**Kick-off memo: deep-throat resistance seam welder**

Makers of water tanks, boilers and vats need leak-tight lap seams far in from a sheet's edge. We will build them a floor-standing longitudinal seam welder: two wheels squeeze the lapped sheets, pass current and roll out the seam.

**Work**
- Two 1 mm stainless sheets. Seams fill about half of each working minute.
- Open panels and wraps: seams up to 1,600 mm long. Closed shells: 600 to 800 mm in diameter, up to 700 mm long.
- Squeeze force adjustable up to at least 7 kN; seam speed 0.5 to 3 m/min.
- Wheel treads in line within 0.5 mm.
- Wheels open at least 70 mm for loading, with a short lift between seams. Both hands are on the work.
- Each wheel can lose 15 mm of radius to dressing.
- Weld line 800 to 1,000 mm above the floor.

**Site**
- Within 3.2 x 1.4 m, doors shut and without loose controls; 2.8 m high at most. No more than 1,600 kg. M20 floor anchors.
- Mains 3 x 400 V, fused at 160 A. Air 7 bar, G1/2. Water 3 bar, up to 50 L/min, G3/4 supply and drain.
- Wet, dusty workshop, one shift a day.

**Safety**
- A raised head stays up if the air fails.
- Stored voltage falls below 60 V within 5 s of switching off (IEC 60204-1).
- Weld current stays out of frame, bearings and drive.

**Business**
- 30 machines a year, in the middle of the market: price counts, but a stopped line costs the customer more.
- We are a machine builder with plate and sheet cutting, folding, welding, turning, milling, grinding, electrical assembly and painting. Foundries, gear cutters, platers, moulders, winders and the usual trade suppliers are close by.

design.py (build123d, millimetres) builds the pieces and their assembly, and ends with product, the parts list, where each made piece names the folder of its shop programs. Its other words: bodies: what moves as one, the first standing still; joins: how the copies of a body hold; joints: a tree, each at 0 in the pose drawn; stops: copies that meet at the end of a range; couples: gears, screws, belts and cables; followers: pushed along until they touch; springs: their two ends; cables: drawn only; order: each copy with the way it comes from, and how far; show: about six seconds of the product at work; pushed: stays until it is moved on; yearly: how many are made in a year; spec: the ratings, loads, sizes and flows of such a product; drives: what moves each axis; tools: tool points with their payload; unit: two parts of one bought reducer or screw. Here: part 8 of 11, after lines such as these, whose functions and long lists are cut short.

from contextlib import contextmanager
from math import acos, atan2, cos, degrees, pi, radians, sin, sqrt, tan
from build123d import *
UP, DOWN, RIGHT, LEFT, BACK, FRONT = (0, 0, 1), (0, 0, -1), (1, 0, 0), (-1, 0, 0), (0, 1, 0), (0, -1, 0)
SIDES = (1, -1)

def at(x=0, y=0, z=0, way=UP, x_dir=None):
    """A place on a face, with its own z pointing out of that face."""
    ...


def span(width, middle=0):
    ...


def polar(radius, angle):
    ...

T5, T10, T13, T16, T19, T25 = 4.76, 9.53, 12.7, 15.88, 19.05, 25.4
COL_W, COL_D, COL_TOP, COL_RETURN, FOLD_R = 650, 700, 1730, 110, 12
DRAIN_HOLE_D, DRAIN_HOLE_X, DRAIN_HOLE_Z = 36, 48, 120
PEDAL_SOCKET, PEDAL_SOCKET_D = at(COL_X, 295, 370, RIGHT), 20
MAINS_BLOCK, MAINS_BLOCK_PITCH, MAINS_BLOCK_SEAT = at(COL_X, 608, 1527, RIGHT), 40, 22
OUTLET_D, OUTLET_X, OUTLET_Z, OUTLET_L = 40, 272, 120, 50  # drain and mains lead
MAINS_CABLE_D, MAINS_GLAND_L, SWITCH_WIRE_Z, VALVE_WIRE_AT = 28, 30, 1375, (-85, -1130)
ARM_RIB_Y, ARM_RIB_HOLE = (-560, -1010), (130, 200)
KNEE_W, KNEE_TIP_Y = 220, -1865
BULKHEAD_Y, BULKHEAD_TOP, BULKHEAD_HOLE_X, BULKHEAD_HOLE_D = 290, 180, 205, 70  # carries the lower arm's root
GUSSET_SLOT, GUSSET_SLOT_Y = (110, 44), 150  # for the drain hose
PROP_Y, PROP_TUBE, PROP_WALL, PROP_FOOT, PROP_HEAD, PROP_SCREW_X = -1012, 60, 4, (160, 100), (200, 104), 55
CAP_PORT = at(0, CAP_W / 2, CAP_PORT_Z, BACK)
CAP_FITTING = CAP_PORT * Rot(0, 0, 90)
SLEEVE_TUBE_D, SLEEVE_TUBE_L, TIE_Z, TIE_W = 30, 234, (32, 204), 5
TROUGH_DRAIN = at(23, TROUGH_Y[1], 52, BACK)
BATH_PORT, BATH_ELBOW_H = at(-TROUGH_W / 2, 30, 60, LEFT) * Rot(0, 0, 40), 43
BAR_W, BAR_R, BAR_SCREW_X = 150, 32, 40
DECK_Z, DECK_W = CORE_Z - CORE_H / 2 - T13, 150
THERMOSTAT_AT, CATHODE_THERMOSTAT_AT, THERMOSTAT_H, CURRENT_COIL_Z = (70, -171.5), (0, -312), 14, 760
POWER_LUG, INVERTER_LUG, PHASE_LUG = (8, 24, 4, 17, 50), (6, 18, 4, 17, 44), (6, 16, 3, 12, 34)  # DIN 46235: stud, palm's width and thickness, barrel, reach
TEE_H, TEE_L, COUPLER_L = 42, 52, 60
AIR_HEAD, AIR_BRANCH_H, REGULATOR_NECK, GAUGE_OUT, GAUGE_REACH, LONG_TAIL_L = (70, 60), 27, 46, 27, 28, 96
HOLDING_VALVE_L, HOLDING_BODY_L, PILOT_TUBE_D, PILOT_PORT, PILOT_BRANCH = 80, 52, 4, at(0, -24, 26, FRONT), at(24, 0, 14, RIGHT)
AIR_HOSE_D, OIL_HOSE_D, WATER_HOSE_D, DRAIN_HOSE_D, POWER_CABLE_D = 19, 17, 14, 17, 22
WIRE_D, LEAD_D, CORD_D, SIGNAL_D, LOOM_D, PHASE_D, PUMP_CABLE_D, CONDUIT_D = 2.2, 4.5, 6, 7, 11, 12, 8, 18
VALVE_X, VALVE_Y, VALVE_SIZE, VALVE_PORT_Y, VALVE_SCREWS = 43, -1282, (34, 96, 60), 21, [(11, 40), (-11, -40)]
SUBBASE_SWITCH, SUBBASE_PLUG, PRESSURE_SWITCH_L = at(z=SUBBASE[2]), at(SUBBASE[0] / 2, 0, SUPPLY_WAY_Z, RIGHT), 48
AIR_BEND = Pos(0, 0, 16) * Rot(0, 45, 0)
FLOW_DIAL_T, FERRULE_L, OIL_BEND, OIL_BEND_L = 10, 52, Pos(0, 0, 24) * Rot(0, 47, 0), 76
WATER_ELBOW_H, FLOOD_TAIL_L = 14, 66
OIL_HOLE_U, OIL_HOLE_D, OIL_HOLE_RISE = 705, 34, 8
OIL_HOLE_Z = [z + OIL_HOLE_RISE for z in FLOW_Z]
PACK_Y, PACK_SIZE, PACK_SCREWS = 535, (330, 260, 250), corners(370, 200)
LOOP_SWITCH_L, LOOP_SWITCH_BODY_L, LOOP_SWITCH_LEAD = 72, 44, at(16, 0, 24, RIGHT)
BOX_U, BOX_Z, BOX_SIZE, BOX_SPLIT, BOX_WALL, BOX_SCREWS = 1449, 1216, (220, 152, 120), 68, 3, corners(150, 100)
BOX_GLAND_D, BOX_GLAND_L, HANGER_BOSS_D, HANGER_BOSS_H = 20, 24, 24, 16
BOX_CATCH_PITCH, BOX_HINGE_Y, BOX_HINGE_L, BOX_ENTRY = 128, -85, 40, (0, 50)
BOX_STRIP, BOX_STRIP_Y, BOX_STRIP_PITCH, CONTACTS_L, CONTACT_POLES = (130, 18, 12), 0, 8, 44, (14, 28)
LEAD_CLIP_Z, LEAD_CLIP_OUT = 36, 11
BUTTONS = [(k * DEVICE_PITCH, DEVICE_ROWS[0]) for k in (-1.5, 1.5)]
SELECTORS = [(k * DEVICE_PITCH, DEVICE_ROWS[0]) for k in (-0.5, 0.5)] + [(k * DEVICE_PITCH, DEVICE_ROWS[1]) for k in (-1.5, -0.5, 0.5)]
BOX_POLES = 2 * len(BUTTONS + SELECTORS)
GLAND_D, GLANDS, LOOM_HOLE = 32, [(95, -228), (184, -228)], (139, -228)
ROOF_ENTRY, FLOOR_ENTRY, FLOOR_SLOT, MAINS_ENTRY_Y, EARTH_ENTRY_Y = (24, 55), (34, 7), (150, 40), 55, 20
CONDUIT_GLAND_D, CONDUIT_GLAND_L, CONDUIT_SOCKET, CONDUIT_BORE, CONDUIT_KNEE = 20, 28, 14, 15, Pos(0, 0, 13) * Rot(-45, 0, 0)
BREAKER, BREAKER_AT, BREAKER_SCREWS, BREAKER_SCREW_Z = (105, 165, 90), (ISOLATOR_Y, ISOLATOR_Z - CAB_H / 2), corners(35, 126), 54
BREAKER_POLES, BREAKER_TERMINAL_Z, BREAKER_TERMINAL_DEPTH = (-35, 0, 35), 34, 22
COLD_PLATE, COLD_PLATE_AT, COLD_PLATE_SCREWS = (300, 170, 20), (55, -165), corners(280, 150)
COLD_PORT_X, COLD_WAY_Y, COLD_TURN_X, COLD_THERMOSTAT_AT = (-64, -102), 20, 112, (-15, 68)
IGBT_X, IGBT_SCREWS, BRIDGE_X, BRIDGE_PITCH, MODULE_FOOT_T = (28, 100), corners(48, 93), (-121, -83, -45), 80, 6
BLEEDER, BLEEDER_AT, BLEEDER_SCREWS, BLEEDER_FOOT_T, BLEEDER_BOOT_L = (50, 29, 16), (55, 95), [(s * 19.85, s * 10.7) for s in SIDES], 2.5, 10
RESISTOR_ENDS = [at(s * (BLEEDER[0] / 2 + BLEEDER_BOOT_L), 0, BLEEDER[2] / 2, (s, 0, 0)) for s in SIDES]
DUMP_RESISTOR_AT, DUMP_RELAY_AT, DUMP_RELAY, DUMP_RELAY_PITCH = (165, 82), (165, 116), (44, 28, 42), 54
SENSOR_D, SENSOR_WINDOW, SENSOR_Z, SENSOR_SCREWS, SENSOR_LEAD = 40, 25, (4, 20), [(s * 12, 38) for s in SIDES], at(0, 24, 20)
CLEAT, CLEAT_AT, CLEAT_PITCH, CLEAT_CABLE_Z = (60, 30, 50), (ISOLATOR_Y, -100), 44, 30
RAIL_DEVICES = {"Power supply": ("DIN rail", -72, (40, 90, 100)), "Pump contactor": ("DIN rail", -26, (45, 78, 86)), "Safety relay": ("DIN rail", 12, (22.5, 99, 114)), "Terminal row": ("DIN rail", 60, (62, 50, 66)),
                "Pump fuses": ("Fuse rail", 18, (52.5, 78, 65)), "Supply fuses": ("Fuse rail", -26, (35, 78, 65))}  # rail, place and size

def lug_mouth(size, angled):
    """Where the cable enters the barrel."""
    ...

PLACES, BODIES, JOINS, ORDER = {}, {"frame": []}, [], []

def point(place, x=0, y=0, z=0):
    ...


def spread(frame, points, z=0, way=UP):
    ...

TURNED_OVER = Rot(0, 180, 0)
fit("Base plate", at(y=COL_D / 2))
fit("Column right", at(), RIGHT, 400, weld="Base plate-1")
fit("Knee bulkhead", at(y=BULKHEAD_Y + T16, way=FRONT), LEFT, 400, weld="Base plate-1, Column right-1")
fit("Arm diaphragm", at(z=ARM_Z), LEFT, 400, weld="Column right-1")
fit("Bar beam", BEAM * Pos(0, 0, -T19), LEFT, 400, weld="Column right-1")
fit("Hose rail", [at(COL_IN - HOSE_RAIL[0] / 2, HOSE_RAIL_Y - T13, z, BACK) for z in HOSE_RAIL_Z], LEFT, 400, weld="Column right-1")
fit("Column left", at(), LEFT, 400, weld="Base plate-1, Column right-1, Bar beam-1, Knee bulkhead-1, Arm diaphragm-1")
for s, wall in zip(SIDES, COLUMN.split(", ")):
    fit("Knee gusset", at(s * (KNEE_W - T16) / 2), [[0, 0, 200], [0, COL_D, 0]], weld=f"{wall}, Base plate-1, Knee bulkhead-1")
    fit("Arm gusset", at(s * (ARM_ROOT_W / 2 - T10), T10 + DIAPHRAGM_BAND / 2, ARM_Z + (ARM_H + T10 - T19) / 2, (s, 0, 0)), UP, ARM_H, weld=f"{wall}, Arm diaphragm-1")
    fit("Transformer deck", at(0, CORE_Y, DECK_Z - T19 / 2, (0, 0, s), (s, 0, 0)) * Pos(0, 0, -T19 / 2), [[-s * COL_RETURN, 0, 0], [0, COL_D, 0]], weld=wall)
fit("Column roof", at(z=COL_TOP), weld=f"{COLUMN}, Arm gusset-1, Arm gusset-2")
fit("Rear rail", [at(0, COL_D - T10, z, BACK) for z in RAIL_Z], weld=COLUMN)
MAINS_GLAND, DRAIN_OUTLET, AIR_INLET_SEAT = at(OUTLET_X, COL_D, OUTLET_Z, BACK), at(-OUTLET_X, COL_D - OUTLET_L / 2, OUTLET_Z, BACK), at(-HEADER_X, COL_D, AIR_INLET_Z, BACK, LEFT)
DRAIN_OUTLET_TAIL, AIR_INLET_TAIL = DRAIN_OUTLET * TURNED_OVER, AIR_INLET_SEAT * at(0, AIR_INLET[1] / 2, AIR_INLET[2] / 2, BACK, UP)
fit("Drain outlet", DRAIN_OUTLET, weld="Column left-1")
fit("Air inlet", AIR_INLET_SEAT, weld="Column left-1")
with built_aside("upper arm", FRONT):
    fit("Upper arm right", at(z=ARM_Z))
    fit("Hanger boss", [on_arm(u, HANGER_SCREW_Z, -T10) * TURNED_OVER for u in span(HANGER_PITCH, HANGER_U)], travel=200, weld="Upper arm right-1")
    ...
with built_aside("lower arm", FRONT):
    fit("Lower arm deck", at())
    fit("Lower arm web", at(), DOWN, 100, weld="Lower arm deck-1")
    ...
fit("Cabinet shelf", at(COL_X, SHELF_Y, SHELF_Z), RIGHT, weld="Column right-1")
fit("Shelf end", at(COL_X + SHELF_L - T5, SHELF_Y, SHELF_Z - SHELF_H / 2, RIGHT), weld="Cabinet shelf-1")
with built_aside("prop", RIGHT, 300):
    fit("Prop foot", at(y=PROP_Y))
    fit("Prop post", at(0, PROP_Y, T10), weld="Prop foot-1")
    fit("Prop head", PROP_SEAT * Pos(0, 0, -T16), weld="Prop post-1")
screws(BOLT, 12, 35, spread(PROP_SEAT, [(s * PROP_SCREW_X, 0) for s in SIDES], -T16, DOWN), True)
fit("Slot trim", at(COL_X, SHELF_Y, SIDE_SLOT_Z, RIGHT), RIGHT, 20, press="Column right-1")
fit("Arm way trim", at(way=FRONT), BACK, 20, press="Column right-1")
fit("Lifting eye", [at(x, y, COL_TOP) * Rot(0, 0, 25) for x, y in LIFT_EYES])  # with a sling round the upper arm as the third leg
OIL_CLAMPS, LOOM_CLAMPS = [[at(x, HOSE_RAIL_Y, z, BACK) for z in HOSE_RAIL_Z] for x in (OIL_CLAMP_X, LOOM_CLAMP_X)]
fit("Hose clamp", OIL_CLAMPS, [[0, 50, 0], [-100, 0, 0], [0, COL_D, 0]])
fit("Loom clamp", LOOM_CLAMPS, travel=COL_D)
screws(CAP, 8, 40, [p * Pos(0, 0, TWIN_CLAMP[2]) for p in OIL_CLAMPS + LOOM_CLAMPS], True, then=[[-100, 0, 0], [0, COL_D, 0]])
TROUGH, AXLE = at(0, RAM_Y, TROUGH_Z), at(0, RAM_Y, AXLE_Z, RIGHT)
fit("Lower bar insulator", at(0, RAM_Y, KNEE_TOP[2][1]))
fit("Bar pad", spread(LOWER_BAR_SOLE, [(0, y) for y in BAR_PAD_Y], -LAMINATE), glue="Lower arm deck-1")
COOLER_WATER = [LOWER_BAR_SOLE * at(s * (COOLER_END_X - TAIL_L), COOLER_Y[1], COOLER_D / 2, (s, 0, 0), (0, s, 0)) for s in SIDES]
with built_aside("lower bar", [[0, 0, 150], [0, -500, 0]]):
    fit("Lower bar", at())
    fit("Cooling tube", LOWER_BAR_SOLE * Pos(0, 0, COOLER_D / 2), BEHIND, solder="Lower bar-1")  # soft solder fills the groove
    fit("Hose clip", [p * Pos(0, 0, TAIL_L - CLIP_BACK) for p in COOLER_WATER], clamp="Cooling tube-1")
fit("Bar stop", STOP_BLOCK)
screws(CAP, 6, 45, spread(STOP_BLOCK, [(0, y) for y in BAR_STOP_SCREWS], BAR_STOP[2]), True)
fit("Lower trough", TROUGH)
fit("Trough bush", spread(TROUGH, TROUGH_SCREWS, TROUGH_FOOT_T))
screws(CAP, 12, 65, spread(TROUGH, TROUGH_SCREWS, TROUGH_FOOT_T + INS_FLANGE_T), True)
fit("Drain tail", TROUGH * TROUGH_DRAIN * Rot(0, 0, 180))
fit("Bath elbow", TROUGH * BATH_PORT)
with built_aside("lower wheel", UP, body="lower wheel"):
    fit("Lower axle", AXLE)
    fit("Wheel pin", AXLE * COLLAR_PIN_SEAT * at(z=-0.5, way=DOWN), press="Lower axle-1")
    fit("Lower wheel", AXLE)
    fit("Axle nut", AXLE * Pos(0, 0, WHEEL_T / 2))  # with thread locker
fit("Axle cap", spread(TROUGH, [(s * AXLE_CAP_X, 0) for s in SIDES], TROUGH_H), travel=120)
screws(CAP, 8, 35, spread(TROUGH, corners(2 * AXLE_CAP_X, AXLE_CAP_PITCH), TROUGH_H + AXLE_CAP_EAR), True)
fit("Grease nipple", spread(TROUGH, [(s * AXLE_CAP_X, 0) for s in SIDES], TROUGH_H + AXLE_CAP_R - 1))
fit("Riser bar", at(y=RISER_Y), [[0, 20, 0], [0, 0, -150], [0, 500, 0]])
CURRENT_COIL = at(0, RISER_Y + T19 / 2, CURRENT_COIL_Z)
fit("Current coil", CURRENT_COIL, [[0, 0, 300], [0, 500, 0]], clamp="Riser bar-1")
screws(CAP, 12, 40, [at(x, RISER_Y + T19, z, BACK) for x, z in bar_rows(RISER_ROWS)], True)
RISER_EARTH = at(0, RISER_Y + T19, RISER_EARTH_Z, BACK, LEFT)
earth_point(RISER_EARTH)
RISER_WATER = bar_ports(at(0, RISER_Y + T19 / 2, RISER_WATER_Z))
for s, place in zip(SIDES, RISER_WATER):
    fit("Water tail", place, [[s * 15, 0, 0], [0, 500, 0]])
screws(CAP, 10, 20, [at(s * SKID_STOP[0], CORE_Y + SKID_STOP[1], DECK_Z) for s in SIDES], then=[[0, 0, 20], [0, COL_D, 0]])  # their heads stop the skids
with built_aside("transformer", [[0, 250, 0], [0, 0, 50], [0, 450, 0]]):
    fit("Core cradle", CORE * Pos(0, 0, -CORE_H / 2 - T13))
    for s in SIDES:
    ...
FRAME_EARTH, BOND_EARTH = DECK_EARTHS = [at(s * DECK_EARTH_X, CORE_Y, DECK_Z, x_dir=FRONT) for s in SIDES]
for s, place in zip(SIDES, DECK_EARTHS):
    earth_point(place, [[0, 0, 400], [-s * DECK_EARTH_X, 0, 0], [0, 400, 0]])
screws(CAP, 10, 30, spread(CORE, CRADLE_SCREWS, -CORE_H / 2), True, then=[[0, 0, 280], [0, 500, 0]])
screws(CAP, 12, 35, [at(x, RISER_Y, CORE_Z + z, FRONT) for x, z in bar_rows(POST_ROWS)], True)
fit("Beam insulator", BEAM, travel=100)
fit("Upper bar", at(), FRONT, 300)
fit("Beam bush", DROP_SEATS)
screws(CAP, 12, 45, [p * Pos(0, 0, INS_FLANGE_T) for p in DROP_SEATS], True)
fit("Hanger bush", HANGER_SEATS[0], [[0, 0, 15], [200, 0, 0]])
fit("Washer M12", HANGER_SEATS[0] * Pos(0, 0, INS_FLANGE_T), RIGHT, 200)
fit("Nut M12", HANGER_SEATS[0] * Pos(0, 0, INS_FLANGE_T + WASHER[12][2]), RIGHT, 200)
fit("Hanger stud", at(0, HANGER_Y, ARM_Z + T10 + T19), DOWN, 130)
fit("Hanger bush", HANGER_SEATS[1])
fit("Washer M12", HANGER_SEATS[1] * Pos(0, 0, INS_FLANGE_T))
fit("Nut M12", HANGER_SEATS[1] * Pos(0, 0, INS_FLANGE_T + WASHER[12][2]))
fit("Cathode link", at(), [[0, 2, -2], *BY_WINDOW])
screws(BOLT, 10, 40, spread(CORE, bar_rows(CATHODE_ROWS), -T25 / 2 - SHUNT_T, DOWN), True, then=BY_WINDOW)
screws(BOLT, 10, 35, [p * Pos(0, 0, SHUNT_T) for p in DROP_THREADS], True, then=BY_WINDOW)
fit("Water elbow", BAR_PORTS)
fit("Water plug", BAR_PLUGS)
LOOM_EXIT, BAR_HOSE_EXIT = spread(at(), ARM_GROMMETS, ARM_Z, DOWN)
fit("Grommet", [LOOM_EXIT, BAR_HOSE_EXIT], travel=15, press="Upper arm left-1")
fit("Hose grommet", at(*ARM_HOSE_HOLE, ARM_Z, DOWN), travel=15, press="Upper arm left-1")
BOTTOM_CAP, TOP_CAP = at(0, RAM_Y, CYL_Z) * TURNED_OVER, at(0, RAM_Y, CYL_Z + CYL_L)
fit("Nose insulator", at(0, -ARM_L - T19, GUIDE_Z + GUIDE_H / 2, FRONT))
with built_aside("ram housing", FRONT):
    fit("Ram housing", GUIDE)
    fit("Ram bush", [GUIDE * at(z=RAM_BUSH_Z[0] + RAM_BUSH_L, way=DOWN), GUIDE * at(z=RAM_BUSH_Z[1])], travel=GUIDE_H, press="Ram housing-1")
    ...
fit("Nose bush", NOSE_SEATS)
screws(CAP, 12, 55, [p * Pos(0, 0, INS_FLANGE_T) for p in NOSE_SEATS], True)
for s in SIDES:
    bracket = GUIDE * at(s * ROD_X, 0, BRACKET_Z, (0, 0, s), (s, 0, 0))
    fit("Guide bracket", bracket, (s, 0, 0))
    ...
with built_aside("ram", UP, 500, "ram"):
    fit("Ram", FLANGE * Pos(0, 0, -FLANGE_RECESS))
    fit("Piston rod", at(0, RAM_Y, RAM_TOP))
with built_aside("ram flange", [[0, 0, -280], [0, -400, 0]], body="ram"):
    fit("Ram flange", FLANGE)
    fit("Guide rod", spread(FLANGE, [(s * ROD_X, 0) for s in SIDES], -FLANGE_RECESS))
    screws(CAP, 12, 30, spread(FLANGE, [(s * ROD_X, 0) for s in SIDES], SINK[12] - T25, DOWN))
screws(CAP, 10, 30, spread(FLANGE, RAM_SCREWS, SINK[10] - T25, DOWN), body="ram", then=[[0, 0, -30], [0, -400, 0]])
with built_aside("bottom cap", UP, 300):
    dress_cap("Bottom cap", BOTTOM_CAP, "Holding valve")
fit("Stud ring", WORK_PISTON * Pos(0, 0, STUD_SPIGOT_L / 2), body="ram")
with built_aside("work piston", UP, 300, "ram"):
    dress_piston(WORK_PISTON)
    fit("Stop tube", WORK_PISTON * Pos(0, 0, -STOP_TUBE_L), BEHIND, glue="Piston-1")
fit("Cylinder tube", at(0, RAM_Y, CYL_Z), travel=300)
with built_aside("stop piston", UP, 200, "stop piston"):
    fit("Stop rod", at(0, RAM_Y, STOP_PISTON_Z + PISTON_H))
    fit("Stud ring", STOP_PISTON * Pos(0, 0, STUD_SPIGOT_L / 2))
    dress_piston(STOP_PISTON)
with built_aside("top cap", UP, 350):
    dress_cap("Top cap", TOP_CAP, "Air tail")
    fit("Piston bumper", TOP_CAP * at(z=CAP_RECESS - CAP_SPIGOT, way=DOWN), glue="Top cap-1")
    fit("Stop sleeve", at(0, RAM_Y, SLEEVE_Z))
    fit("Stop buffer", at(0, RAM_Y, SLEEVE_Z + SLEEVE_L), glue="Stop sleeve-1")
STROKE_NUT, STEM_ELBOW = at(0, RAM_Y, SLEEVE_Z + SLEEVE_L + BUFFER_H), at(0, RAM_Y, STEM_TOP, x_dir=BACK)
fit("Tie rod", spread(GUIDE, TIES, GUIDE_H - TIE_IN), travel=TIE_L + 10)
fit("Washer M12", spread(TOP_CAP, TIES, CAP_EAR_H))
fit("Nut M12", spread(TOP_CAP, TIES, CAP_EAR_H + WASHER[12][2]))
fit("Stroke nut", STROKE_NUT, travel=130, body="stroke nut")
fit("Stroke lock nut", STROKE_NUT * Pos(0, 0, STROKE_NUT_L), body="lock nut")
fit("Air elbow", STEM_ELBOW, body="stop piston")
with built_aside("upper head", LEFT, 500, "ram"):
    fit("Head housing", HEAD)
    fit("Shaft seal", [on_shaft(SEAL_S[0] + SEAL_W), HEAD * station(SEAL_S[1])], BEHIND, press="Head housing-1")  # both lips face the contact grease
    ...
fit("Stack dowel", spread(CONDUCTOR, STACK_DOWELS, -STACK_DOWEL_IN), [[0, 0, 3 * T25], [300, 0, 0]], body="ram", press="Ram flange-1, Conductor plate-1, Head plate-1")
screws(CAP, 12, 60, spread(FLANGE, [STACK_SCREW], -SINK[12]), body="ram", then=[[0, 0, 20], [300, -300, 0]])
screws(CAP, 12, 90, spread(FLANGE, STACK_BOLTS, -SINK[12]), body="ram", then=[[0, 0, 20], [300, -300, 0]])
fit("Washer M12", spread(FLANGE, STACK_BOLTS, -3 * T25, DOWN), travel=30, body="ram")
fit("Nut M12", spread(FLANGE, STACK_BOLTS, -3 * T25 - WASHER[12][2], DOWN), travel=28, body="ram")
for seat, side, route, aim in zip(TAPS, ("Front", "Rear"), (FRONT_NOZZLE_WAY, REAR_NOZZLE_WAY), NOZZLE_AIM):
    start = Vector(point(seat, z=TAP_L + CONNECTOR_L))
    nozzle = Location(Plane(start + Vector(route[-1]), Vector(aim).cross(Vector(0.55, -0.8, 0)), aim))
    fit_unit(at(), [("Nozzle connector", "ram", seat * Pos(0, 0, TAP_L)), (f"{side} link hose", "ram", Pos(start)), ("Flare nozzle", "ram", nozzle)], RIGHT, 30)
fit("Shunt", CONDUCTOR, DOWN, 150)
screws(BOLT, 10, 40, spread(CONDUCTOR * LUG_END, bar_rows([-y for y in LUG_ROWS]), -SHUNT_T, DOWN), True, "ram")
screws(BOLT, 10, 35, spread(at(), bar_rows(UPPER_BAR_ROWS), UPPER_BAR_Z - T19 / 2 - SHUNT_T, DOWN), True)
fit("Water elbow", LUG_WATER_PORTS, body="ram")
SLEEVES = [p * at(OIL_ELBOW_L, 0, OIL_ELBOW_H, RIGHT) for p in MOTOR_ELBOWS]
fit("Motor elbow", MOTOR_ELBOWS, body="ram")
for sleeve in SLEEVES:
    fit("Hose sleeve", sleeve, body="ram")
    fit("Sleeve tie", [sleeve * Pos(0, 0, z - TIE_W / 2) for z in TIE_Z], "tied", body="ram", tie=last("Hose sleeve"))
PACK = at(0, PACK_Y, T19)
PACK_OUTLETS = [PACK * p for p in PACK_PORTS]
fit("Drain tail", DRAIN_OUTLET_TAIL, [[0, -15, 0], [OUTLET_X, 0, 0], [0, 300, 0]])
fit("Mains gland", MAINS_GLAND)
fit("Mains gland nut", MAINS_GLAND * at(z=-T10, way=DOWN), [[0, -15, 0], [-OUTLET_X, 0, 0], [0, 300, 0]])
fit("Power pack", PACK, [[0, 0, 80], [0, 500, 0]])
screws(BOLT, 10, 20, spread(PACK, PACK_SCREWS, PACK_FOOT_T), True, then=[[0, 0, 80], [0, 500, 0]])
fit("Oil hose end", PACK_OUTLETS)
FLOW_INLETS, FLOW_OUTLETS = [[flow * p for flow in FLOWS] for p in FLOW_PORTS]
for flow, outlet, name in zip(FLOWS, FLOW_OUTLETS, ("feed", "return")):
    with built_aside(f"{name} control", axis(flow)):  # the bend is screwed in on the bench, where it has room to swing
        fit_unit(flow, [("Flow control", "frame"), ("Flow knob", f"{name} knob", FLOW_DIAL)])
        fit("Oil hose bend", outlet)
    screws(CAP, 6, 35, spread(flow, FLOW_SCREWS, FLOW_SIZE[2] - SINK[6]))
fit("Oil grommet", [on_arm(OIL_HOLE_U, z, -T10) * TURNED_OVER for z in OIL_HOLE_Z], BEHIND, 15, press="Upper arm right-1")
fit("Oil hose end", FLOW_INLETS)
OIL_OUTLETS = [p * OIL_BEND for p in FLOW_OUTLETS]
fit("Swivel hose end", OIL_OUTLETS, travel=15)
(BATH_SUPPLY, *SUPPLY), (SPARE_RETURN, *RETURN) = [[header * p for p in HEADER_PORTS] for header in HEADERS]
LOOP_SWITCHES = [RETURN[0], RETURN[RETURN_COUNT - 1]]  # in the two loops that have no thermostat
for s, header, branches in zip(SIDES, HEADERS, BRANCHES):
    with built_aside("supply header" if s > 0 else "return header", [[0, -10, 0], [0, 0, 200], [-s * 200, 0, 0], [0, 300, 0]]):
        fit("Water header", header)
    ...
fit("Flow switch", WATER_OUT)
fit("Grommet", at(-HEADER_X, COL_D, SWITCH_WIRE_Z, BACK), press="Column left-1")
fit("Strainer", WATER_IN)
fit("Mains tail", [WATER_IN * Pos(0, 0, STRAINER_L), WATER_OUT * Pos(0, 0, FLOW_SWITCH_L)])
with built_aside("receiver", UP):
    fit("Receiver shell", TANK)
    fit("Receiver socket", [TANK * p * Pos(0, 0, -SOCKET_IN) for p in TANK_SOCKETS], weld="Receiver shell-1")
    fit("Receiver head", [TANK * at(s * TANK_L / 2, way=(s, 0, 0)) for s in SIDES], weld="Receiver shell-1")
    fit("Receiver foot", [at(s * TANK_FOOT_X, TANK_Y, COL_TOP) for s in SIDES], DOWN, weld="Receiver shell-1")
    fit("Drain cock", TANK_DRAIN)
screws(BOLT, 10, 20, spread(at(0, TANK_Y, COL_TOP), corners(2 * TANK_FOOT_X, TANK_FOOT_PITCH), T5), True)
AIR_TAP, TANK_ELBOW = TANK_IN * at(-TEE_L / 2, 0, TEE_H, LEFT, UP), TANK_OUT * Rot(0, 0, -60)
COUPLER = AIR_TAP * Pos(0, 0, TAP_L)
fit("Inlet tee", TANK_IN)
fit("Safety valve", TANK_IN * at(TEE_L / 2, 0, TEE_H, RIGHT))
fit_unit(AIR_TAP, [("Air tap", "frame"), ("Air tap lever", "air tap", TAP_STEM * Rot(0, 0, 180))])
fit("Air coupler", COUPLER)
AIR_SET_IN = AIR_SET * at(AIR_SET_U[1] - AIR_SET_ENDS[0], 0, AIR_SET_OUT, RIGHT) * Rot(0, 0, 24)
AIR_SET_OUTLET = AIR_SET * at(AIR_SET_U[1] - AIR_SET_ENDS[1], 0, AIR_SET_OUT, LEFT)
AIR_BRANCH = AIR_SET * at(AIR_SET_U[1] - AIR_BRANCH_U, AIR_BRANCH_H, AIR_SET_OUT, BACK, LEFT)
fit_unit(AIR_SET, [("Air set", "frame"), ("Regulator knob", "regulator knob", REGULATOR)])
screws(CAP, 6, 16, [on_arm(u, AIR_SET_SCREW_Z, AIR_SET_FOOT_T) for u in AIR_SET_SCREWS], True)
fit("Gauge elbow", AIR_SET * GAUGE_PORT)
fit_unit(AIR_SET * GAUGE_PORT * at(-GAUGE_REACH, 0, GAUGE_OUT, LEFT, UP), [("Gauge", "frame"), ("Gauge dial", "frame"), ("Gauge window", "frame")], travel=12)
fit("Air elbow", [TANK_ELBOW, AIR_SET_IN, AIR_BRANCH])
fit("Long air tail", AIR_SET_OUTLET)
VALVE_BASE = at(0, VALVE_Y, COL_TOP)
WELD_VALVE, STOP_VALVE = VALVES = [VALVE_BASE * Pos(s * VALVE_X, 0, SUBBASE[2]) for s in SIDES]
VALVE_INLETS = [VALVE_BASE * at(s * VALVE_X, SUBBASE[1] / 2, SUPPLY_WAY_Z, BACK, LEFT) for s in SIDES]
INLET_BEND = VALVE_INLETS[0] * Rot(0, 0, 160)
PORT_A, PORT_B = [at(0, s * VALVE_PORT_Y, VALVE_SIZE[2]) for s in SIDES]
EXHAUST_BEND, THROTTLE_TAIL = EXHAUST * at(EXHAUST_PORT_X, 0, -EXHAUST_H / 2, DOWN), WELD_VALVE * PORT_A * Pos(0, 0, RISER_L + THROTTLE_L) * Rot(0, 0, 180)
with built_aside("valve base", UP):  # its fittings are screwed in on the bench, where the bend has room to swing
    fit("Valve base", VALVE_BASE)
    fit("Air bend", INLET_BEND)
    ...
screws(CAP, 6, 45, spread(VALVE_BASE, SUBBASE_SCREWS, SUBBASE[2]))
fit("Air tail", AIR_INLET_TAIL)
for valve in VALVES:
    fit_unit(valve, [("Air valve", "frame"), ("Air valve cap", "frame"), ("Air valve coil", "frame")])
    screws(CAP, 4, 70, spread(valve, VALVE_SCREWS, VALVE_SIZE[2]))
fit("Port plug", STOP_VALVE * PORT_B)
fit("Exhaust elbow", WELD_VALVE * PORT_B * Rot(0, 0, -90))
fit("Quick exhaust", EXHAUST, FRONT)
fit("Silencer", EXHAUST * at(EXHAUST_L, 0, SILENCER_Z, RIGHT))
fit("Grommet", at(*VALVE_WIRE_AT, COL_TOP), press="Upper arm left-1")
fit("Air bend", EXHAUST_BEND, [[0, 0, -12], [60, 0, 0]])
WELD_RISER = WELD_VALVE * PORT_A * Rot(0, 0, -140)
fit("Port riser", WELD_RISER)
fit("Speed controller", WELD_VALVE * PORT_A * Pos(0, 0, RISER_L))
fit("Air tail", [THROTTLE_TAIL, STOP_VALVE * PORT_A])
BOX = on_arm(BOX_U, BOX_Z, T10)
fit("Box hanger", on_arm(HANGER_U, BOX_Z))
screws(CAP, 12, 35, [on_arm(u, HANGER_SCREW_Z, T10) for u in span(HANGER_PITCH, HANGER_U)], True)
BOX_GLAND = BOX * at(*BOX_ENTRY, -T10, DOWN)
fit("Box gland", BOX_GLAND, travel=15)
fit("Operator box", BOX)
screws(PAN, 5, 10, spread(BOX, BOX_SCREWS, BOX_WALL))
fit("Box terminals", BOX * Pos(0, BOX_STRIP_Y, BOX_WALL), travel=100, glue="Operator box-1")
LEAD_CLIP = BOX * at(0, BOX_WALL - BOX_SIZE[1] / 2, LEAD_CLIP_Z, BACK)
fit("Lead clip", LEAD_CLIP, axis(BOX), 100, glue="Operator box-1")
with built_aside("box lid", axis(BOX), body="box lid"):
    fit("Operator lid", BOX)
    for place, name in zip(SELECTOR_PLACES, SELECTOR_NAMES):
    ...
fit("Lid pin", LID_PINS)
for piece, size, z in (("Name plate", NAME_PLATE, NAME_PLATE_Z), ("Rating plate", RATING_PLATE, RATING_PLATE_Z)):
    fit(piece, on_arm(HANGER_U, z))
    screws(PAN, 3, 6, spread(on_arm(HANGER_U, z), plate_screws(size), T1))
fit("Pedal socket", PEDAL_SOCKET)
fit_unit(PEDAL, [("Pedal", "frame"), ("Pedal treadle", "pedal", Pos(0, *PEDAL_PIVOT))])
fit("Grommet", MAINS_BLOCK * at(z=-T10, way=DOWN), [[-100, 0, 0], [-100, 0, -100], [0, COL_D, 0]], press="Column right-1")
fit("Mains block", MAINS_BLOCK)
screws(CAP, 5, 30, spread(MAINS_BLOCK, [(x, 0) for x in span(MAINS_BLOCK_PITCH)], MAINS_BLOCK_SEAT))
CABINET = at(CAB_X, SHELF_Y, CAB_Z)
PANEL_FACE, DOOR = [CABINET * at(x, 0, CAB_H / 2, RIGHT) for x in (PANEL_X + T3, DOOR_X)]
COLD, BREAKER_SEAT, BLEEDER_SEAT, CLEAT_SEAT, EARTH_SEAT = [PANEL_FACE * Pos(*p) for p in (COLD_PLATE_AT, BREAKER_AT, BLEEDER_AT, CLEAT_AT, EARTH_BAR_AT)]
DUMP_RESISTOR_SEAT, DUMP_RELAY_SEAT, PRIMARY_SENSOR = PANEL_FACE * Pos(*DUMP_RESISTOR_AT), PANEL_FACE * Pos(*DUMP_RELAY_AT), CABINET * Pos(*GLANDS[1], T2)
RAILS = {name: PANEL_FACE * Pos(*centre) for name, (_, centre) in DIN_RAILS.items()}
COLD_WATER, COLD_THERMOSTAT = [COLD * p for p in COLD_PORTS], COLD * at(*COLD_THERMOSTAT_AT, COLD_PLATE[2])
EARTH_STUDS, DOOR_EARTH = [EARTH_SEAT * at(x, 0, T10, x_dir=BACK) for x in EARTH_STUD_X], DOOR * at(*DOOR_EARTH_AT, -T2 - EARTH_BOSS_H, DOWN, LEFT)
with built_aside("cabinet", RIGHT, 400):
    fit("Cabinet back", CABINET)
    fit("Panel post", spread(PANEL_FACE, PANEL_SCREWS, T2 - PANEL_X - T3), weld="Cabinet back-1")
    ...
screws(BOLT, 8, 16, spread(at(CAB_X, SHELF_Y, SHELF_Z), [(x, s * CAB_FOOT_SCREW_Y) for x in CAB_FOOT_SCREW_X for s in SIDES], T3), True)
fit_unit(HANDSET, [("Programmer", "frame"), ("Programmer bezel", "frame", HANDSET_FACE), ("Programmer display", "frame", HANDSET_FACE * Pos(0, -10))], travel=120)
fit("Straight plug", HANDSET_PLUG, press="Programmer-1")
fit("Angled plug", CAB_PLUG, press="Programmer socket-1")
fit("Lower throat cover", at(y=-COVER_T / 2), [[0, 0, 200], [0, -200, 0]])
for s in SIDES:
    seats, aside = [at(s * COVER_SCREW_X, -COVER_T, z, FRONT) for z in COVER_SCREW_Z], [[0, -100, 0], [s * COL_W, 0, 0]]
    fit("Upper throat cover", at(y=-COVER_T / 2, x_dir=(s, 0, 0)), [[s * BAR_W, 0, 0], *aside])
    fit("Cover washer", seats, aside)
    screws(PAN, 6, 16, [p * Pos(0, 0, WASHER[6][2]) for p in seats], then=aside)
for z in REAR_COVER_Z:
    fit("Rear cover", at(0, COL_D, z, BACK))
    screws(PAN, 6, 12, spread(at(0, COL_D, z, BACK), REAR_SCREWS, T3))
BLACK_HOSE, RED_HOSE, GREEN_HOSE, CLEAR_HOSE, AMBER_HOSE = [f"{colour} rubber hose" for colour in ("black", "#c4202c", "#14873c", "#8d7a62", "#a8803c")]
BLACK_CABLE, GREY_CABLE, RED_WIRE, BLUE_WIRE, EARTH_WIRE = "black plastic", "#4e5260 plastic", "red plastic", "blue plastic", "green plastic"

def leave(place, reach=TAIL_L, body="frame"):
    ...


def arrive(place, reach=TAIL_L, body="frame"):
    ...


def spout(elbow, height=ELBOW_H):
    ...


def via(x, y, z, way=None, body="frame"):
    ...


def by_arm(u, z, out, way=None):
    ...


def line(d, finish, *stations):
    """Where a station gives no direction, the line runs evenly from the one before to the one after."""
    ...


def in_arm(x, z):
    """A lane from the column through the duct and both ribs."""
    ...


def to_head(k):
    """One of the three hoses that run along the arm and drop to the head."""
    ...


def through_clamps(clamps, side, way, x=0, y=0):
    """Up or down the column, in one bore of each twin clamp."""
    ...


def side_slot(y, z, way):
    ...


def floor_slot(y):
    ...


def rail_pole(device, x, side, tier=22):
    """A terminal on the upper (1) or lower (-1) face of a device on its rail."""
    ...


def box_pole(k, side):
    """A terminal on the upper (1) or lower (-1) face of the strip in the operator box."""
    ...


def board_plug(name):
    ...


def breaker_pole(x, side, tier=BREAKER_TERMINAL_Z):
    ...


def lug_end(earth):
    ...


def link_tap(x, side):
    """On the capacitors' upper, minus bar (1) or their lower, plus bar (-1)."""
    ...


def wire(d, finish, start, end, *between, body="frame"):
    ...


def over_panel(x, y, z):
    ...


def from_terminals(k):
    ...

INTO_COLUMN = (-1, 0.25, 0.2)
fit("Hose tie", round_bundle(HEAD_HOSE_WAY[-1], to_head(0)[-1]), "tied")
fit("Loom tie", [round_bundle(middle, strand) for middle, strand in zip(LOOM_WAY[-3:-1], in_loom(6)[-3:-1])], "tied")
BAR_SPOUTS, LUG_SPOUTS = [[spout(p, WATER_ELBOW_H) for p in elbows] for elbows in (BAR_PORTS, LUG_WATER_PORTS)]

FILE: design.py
# Air, 7 bar: rear inlet, tap, receiver, air set, weld and stop valves, and the three rooms of the cylinder
# The holding valve in the bottom cap is opened by the weld line alone: without the pedal the head stays up, at full or short lift, if a hose bursts, the regulator is wound down or the tap vents the machine
# The board switches the stop valve just after the weld valve, so the stop piston follows the ram down on the first stroke, while the quick exhaust relieves the lifting room
AIR_LINES = [
    line(16, AMBER_HOSE, leave(AIR_INLET_TAIL), via(-380, 702, 1760, (-0.3, 0.2, 1)), arrive(COUPLER, COUPLER_L)),
    line(AIR_HOSE_D, BLACK_HOSE, leave(spout(TANK_ELBOW)), via(327, -118, 1932, (0.1, -1, -0.55)), arrive(spout(AIR_SET_IN))),
    line(AIR_HOSE_D, BLACK_HOSE, leave(AIR_SET_OUTLET, LONG_TAIL_L), via(255, -880, 1668, (-0.2, -1, -0.05)), via(173, -1055, 1712, (-0.5, -1, 0.7)), arrive(INLET_BEND * AIR_BEND)),
    line(AIR_HOSE_D, BLACK_HOSE, leave(spout(AIR_BRANCH)), (155, -635, 1743), (-30, -1050, 1760), arrive(VALVE_INLETS[1])),
    line(AIR_HOSE_D, BLACK_HOSE, leave(THROTTLE_TAIL), via(90, -1285, 2210, (0.15, -0.3, 1)), via(70, -1530, 2415, (-0.45, -1, 0.15), "stop piston"), arrive(spout(STEM_ELBOW), body="stop piston")),
    line(AIR_HOSE_D, BLACK_HOSE, leave(STOP_VALVE * PORT_A), via(20, -1620, 2144, (-0.3, -1, -0.1)), arrive(TOP_CAP * CAP_PORT)),
    line(AIR_HOSE_D, BLACK_HOSE, leave(EXHAUST_BEND * AIR_BEND), via(15, -1620, 1750, (-0.3, -1, 0.2)), arrive(BOTTOM_CAP * CAP_PORT, HOLDING_VALVE_L)),
    wire(PILOT_TUBE_D, BLACK_HOSE, WELD_RISER * PILOT_BRANCH, BOTTOM_CAP * CAP_FITTING * PILOT_PORT, via(-1, -1320, 1814, (0, -1, -1)), (-5, -1440, 1765), via(-58, -1715, 1757, FRONT)),
]
# Oil, 25 bar at most: reversing valve, two flow controls, motor with 15 bar across it at most
OIL_LINES = [
    *[line(OIL_HOSE_D, BLACK_HOSE, leave(inlet, FERRULE_L), by_arm(OIL_HOLE_U + 28, z, 21), by_arm(OIL_HOLE_U, z, -T10 / 2, (-0.75, 0.7, 0)), via(20, -510, z, (-0.25, 1, 0)),
           via(110, 30, z - 25, (0.45, 1, dip)), *through_clamps(OIL_CLAMPS, side, DOWN), slack, arrive(outlet, FERRULE_L))
      for inlet, outlet, z, side, dip, slack in zip(FLOW_INLETS, PACK_OUTLETS[::-1], OIL_HOLE_Z, SIDES, (-0.7, -0.4), ((175, 370, 605), (160, 350, 605)))],
    line(OIL_HOSE_D, BLACK_HOSE, leave(OIL_OUTLETS[0], OIL_BEND_L), via(95, -1330, 1765, (-1, -1.2, 0.15)), via(-95, -1460, 1740, (-1, -0.9, -0.1)), via(-235, -1870, 1555, (-0.2, -1, -0.35), "ram"),
         arrive(SLEEVES[0], SLEEVE_TUBE_L, "ram")),
    line(OIL_HOSE_D, BLACK_HOSE, leave(OIL_OUTLETS[1], OIL_BEND_L), via(112, -1350, 1744, (-1, -1.1, 0.54)), via(-107, -1510, 1737, (-1, -1.4, -0.2)), via(-200, -1880, 1462, (-0.3, -1, -0.15), "ram"),
         arrive(SLEEVES[1], SLEEVE_TUBE_L, "ram")),
]
# Cooling water, 3 bar: six loops of 4 to 6 L/min from header to header; 2 L/min to the lower wheel's bath and 1 to each flood nozzle, which the trough drains
WATER_LINES = [
    # Riser and lower bar in series
    line(WATER_HOSE_D, RED_HOSE, leave(SUPPLY[0]), via(303, 358, 792, DOWN), arrive(RISER_WATER[0])),
    line(WATER_HOSE_D, RED_HOSE, leave(RISER_WATER[1]), (-305, 290, 395), arrive(COOLER_WATER[1])),
    line(WATER_HOSE_D, GREEN_HOSE, leave(COOLER_WATER[0]), via(300, 140, 375, (0, -0.5, 1)), via(-50, 175, 720, (-0.8, 1, -0.3)), arrive(RETURN[0], LOOP_SWITCH_L)),
    # Inverter
    line(WATER_HOSE_D, RED_HOSE, leave(SUPPLY[1]), via(130, 282, 783, (-0.5, -0.6, -1)), side_slot(-50, 6, (1, 0.25, 0.08)), floor_slot(COLD_PLATE_AT[0] + COLD_PORT_X[0]), arrive(COLD_WATER[0])),
    line(WATER_HOSE_D, GREEN_HOSE, leave(RETURN[1]), (-200, 295, 850), side_slot(-70, -9, (1, 0.1, 0.2)), floor_slot(COLD_PLATE_AT[0] + COLD_PORT_X[1]), arrive(COLD_WATER[1])),
    # Lower turn, cathode plate, and upper turn with anode plate, each a loop of its own
    *[line(WATER_HOSE_D, RED_HOSE, leave(branch), via(*bow), arrive(inlet))
      for branch, inlet, bow in zip(SUPPLY[2:], (LOWER_TURN_WATER[0], CATHODE_WATER[0], UPPER_TURN_WATER[1]),
                                    ((280, 395, 1055, (-0.2, -1, -0.3)), (270, 350, 1080, (-0.2, -1, -0.3)), (252, 482, 1125, (-0.63, -1, -0.6))))],
    *[line(WATER_HOSE_D, GREEN_HOSE, leave(branch), via(*bow), arrive(outlet))
      for branch, outlet, bow in zip(RETURN[2:], (LOWER_TURN_WATER[1], CATHODE_WATER[1], ANODE_WATER[0]),
                                     ((-250, 483, 1060, (0.65, -1, -0.6)), (-265, 405, 1085, (0.2, -1, -0.4)), (-280, 395, 1120, (0.2, -1, -0.3))))],
    line(WATER_HOSE_D, RED_HOSE, leave(UPPER_TURN_WATER[0]), via(-169, 337, 1068, FRONT), arrive(ANODE_WATER[1])),
    # Upper bar, conductor plate and wheel shaft in series
    line(WATER_HOSE_D, RED_HOSE, leave(SUPPLY[5]), via(-20, 0, 1465, (-0.3, -1, 0.1)), via(-40, ARM_RIB_Y[1], 1585, (-0.2, -1, 0)), arrive(BAR_SPOUTS[1])),
    line(WATER_HOSE_D, RED_HOSE, leave(BAR_SPOUTS[0]), via(92, -1385, 1215, FRONT), via(91, -1535, 1276, FRONT, "ram"), arrive(LUG_SPOUTS[0], body="ram")),  # it hangs beside the shunt, with slack for the stroke and the wheels' wear
    line(WATER_HOSE_D, RED_HOSE, leave(LUG_SPOUTS[1], body="ram"), via(-175, -1645, 1065, (-1, -0.4, -0.6), "ram"), arrive(UNION_WATER[1], body="ram")),
    line(WATER_HOSE_D, GREEN_HOSE, leave(RETURN[5], LOOP_SWITCH_L), *to_head(0), via(-235, -1675, 1070, (0, -1, -0.6), "ram"), arrive(UNION_WATER[0], body="ram")),
    # Flood water, bath and drain
    line(WATER_HOSE_D, RED_HOSE, leave(SUPPLY[7]), *to_head(1), via(-340, -1585, 1185, (-0.2, -1, -0.15), "ram"), via(-265, -1745, 1155, (1.9, -1, -0.3), "ram"), arrive(FLOOD_TAILS[1], FLOOD_TAIL_L, "ram")),
    line(WATER_HOSE_D, CLEAR_HOSE, leave(SUPPLY[6]), *to_head(2), via(-340, -1515, 1165, (-0.6, -1, -0.5), "ram"), via(-325, -1830, 1140, (0.4, -1, 0.1), "ram"), arrive(FLOOD_TAILS[0], FLOOD_TAIL_L, "ram")),
    line(WATER_HOSE_D, GREEN_HOSE, leave(BATH_SUPPLY), via(265, 355, 850, (0.1, -0.2, -1)), via(290, 470, 295, (0.4, -0.4, -1)), via(BULKHEAD_HOLE_X, BULKHEAD_Y + T16 / 2, 100, (-0.6, -1, -0.1)), ((KNEE_W - T16) / 2, GUSSET_SLOT_Y + 10, DRAIN_HOLE_Z),
         via(-DRAIN_HOLE_X, T10 / 2, DRAIN_HOLE_Z + 9, (-0.3, -1, 0)), (-75, -500, 250), (-80, PROP_Y, 372), (-84, -1620, 560), arrive(spout(TROUGH * BATH_PORT, BATH_ELBOW_H))),
    line(DRAIN_HOSE_D, GREEN_HOSE, leave(TROUGH * TROUGH_DRAIN), via(-97, -1530, 675, (-1, 0.4, -0.4)), via(-185, -1345, 438, (0.5, 1, -0.7)), via(-48, -1090, 378, (0, 1, 0.04)), (-25, -600, 275), via(-50, -320, 100, (0, 1, -0.1)),
         via(-DRAIN_HOLE_X, T10 / 2, DRAIN_HOLE_Z - 8, (-0.2, 1, 0)), ((T16 - KNEE_W) / 2, GUSSET_SLOT_Y, DRAIN_HOLE_Z), (-BULKHEAD_HOLE_X, BULKHEAD_Y + T16 / 2, 112), arrive(DRAIN_OUTLET_TAIL)),
]
# Supplies
#   Works mains, 3 x 400 V, 145 A at half duty: 3 x 35 + 16 mm2 from the rear gland to the breaker, which is set to 125 A; then bridge, 560 V link and inverter
#   Inverter, 500 V, 1 kHz, 440 A in the pulse: 2 x 1 x 70 mm2 to the primary coils; 48:1 and four diodes give 10 V and 21 kA at a tenth duty, 9.6 kA at half duty
#   400 V, 1.2 A through three 4 A fuses and the motor starter: 4 x 1.5 mm2 in a conduit to the terminal box, and on to the pump motor
#   24 V, 5 A from the rail supply behind two 2 A fuses: board, programmer, safety relay and inputs
#   24 V behind the safety relay: gate drivers, trigger units, valve coils and the starter's coil
# Loads and inputs, each by a cable of its own from the terminal row, which three cables join to the board
#   Operator box, 14 x 0.75: stop (safety relay: drops inverter, valves and pump), start and five selectors
#   Weld valve and stop valve, 2 x 0.5 each; pack's reversing valve, 3 x 0.5; pedal, 4 x 0.5
#   Three flow switches (all water, lower bar, head), weld air's pressure switch, five thermostats (primary, both anodes, cathode, inverter) and current coil, 2 x 0.5: the board welds only while all nine switches are closed
# Straight to the board
#   Hall sensor on a primary lead, 3 x 0.25: 48 times its current is the weld current, which the board holds through a seam of any length; at 640 A a latch blocks both inverter legs
#   The current coil sees only the rise of each weld: if that falls short of the primary's, a diode has failed
#   Dump relay, 4 x 0.5: coil, and an auxiliary contact that feeds the thyristors' triggers, so that the link can't be charged into the dump resistor
# The door opens only with the isolator off; the dump relay then drops, and 680 ohms take the link under 60 V in 3 s (should it fail, the bleeder does in 95 s)
# Frame and welding circuit (16 mm2), door and rail supply are bonded to the earth bar
COIL_PLUG = at(0, VALVE_SIZE[1] / 2 + 72, 63, BACK)
SHEATH_END = CLEAT_SEAT * at(0, CLEAT[1] / 2, CLEAT_CABLE_Z, BACK)
CONDUIT_WAY, CONDUIT_END = [*[leave(ROOF_GLAND * CONDUIT_KNEE, CONDUIT_GLAND_L - depth) for depth in (CONDUIT_SOCKET, 0)], via(448, 410, 1519, (-0.25, 1, 0.15))], MAINS_BLOCK * at(-12, 12, 37, LEFT)
LOOM_END = BOX * at(*BOX_ENTRY, BOX_WALL + 1)
FUSE_POLES = {"Supply fuses": span(17.5), "Pump fuses": (-17.5, 0, 17.5)}
POWER_LINES = [
    line(MAINS_CABLE_D, GREY_CABLE, arrive(MAINS_GLAND, MAINS_GLAND_L), via(OUTLET_X, 640, OUTLET_Z, FRONT), via(220, 415, 485, (0, -0.1, 1)), side_slot(68, 5, (1, -0.2, 0.2)), (425, 330, 680), floor_slot(MAINS_ENTRY_Y),
         (484, 305, 870), via(500, 225, 905, FRONT), (485, 140, 925), leave(SHEATH_END, -CLEAT[1]), leave(SHEATH_END, 0)),
    *[wire(PHASE_D, BLACK_CABLE, SHEATH_END * Pos(*polar(8, 90 * k - 180)), breaker_pole(x, -1)) for k, x in enumerate(BREAKER_POLES)],

    *[wire(PHASE_D, BLACK_CABLE, breaker_pole(x, 1), lug * lug_mouth(PHASE_LUG, True), over_panel(BREAKER_AT[0] + x, 185, 75), over_panel(-175 + 15 * k, 145, 160), over_panel(-175 + 18 * k, -25, 185))
      for k, (x, lug) in enumerate(zip(BREAKER_POLES, PLACES["Phase lug"]))],
    *[wire(POWER_CABLE_D, GREY_CABLE, start * lug_mouth(INVERTER_LUG, True), end * lug_mouth(POWER_LUG, False), *bow, *[via(*point(CABINET, *hole, z), DOWN) for z in (10, -30)], *sag,
           via(*point(end * lug_mouth(POWER_LUG, False))[:2], DECK_Z - 45, UP))
      for start, end, hole, bow, sag in zip(PLACES["Inverter lug"], PRIMARY_LUGS, GLANDS, ([(660, 280, 960), (565, 70, 952)], [(650, 325, 930), (640, 165, 935)]),
                                            ([via(420, 215, 590, (-0.95, 1, 0.2)), side_slot(-20, 12, INTO_COLUMN), via(90, 440, 690, (-1, 0.5, 0.5))],
                                             [via(535, 160, 622, (-0.5, 1, -0.2)), side_slot(36, 12, INTO_COLUMN), via(135, 455, 705, (-0.1, 1, -0.2))]))],
    *[wire(WIRE_D, colour, BLEEDER_SEAT * RESISTOR_ENDS[s < 0], link_tap(x, s),
           over_panel(BLEEDER_AT[0] + s * 52, 88, 50), over_panel(x + 10, 62, 150)) for s, colour, x in zip(SIDES, (BLUE_WIRE, RED_WIRE), (45, -23))],
    wire(WIRE_D, RED_WIRE, DUMP_RELAY_SEAT * at(2, -6, DUMP_RELAY[2]), link_tap(0, -1), over_panel(130, 78, 125), over_panel(25, 40, 160)),
    wire(WIRE_D, RED_WIRE, DUMP_RELAY_SEAT * at(14, -6, DUMP_RELAY[2]), DUMP_RESISTOR_SEAT * RESISTOR_ENDS[0], over_panel(200, 102, 58), over_panel(220, 88, 28)),
    wire(WIRE_D, BLUE_WIRE, DUMP_RESISTOR_SEAT * RESISTOR_ENDS[1], link_tap(54, 1), over_panel(114, 76, 30), over_panel(72, 64, 140)),
    *[wire(WIRE_D, BLACK_CABLE, breaker_pole(pole + side, 1, 50), rail_pole(fuses, x, -1, 30), over_panel(BREAKER_AT[0] + pole + side, 158, 74), over_panel(-126 + side, 100, 98 + 3 * k), over_panel(x0 + x, 68, 55))
      for fuses, side, x0 in (("Supply fuses", -4, -92), ("Pump fuses", 4, -50)) for k, (pole, x) in enumerate(zip(BREAKER_POLES, FUSE_POLES[fuses]))],
    *[wire(WIRE_D, BLACK_CABLE, rail_pole(fuses, x, 1, tier), rail_pole(load, 0.6 * x, -1, tier), via(*point(PANEL_FACE, u + x, v + x / 5, tier), FRONT))
      for fuses, load, u, v, tier in (("Supply fuses", "Power supply", -138, 175, 12), ("Pump fuses", "Pump contactor", -100, 177, 22)) for x in FUSE_POLES[fuses]],
    wire(PUMP_CABLE_D, GREY_CABLE, rail_pole("Pump contactor", 0, 1), CONDUIT_END, (484, 146, 1444), (512, 240, 1448), via(492, 320, 1418, (-1, 0.4, -0.1)), leave(ROOF_GLAND, -10), *CONDUIT_WAY),
    line(CONDUIT_D, "#8e887c plastic", *CONDUIT_WAY, arrive(CONDUIT_END, 0)),
    wire(PUMP_CABLE_D, GREY_CABLE, MAINS_BLOCK * TURNED_OVER, PACK * at(-70, 95, PACK_SIZE[2] + 170), via(226, 665, 1380, DOWN), via(226, 665, 880, DOWN), via(60, 650, 610, (-1, 0, -0.8))),
    wire(WIRE_D, EARTH_WIRE, rail_pole("Power supply", -14, -1, 12), lug_end(EARTH_STUDS[0]), over_panel(-225, 170, 12), *[via(*point(PANEL_FACE, -250, y, 12), DOWN) for y in (140, -100)], over_panel(-212, -202, 20)),
    wire(SIGNAL_D, EARTH_WIRE, SHEATH_END * Pos(0, 8), lug_end(EARTH_STUDS[1]), over_panel(-244, -20, 5), over_panel(-240, -105, 5), over_panel(-160, -155, 10)),
    wire(SIGNAL_D, EARTH_WIRE, lug_end(FRAME_EARTH), lug_end(EARTH_STUDS[2]), via(240, 346, 900, DOWN), side_slot(20, 24, (1, -0.3, 0.1)), floor_slot(EARTH_ENTRY_Y), (545, 190, 859), (545, 122, 924)),
    wire(LEAD_D, EARTH_WIRE, lug_end(EARTH_STUDS[3]), lug_end(DOOR_EARTH), (514, 140, 912), (556, 174, 884), (660, 330, 830), body="door"),
    wire(SIGNAL_D, EARTH_WIRE, lug_end(RISER_EARTH), lug_end(BOND_EARTH), via(-239, 389, 905, (-0.5, 0.1, 1)), via(-252, 427, 940, (-0.2, 1, 0))),
]
LOOP_LEADS = [spread(switch * LOOP_SWITCH_LEAD, [(x, 0) for x in span(5)]) for switch in LOOP_SWITCHES]
HEAT_LEADS = [spread(seat, [(x, 0) for x in span(8)], THERMOSTAT_H) for seat in THERMOSTATS]
CONTROL_LINES = [
    *[wire(WIRE_D, colour, rail_pole(device, x, 1, tier), rail_pole("Terminal row", u - x, 1, 40), via(*point(RAILS["DIN rail"], RAIL_DEVICES[device][1] + reach, 62 - x, out), BACK))
      for device, u, tier, reach, out in (("Power supply", 8, 55, 40, 60), ("Pump contactor", -8, 50, 30, 50), ("Safety relay", -22, 40, 13, 40)) for colour, x in ((RED_WIRE, -3), (BLUE_WIRE, 3))],
    # The relay's stop loop, and its contact in the 24 V of all that moves or welds
    *[wire(WIRE_D, colour, rail_pole("Safety relay", x, -1, tier), rail_pole("Terminal row", -22 - x, -1, tier), via(*point(RAILS["DIN rail"], 25, x - 63, tier), BACK),
           arrive(rail_pole("Terminal row", -22 - x, -1, tier), 25))
      for tier in (12, 22) for colour, x in ((RED_WIRE, -3), (BLUE_WIRE, 3))],
    *[wire(SIGNAL_D, GREY_CABLE, rail_pole("Terminal row", x, 1, tier), board_plug(name), over_panel(*way))
      for name, x, tier, way in (("supply", 25, 16, (-3, 318, 115)), ("outputs", 25, 34, (60, 275, 145)), ("inputs", 14, 24, (-23, 312, 22)))],
    wire(CORD_D, GREY_CABLE, board_plug("programmer"), SOCKET * at(z=12), over_panel(-20, 120, 185), over_panel(-150, -100, 190)),
    wire(LEAD_D, GREY_CABLE, board_plug("heat"), COLD_THERMOSTAT * Pos(0, 0, THERMOSTAT_H), over_panel(40, 80, 165), over_panel(40, -40, 160)),
    wire(LEAD_D, GREY_CABLE, board_plug("sensor"), PRIMARY_SENSOR * SENSOR_LEAD, over_panel(5, 113, 173), over_panel(-134, -83, 212), over_panel(-204, -241, 216)),
    wire(LEAD_D, GREY_CABLE, board_plug("dump"), DUMP_RELAY_SEAT * at(-12, 0, DUMP_RELAY[2]), over_panel(108, 112, 82)),
    *[wire(LEAD_D, GREY_CABLE, board_plug(f"gate {k}"), MODULE_TOP * (at(x + 13, -12, -4) if x in IGBT_X else at(x + 13, 28, -4)), over_panel(110 + 16 * k, 70, 185), over_panel(COLD_PLATE_AT[0] + 0.7 * x + 25, -110, 185)) for k, x in enumerate(BRIDGE_X + IGBT_X)],
    line(LOOM_D, BLACK_CABLE, *from_terminals(0), via(225, 246, 725, (-1, -0.8, 0.5)), *through_clamps(LOOM_CLAMPS, -1, UP), *in_arm(20, 1485), leave(LOOM_EXIT, -T10 / 2), (20, -1420, 1315), arrive(BOX_GLAND, BOX_GLAND_L), leave(LOOM_END, 0)),
    *[wire(WIRE_D, (BLUE_WIRE, RED_WIRE)[k % 2], LOOM_END * Pos(*polar(4, 110 + 25 * k)) * Rot(5, 0, 0), box_pole(k, 1)) for k in range(BOX_POLES)],
    *[wire(WIRE_D, colour, box_pole(2 * k + (s > 0), -1),
           BOX * at(x + s * CONTACT_POLES[0] / 2, y - CONTACT_POLES[1] / 2, BOX_SIZE[2] - BOX_WALL - CONTACTS_L + 4, DOWN),
           leave(LEAD_CLIP * at(z=LEAD_CLIP_OUT, way=FRONT) * Pos(*polar(3.8 + 1.2 * s, 180 + 360 * k / 7)), 0), via(*point(BOX, 0.6 * x + 3 * s, 0.6 * y - 33, 58)), body="box lid")
      for k, (x, y) in enumerate(sorted(SELECTORS + BUTTONS)) for s, colour in zip(SIDES, (RED_WIRE, BLUE_WIRE))],
    *[line(LEAD_D, BLACK_CABLE, *from_terminals(k), (292, 302 - 5 * k, 685), *through_clamps(LOOM_CLAMPS, 1, UP, *polar(3, 120 * k)), (162 - 6 * k, 174, 1448), *in_arm(-25 - 6 * k, 1620), via(VALVE_WIRE_AT[0] + 12 - 6 * k, VALVE_WIRE_AT[1], COL_TOP, UP), *bow, arrive(plug, 0))
      for k, plug, *bow in ((1, WELD_VALVE * COIL_PLUG), (2, STOP_VALVE * COIL_PLUG), (3, VALVE_BASE * SUBBASE_SWITCH * Pos(0, 0, PRESSURE_SWITCH_L), via(-60, -1120, 1785, (1, 0.4, 0)), via(-5, -1150, 1795, (0, -1, 0.3)), via(-3, -1256, 1834, FRONT)))],
    line(LEAD_D, BLACK_CABLE, *from_terminals(4), via(255, 265, 480, DOWN), leave(PEDAL_SOCKET, -T10)),
    line(LEAD_D, BLACK_CABLE, *from_terminals(5), (155, 370, 460), arrive(PACK * at(78, 0, PACK_SIZE[2] + 120), 0)),
    line(LEAD_D, BLACK_CABLE, *from_terminals(6), (200, 305, 705), arrive(CURRENT_COIL * at(BAR_W / 2 + 12, 0, 15, RIGHT), 0)),
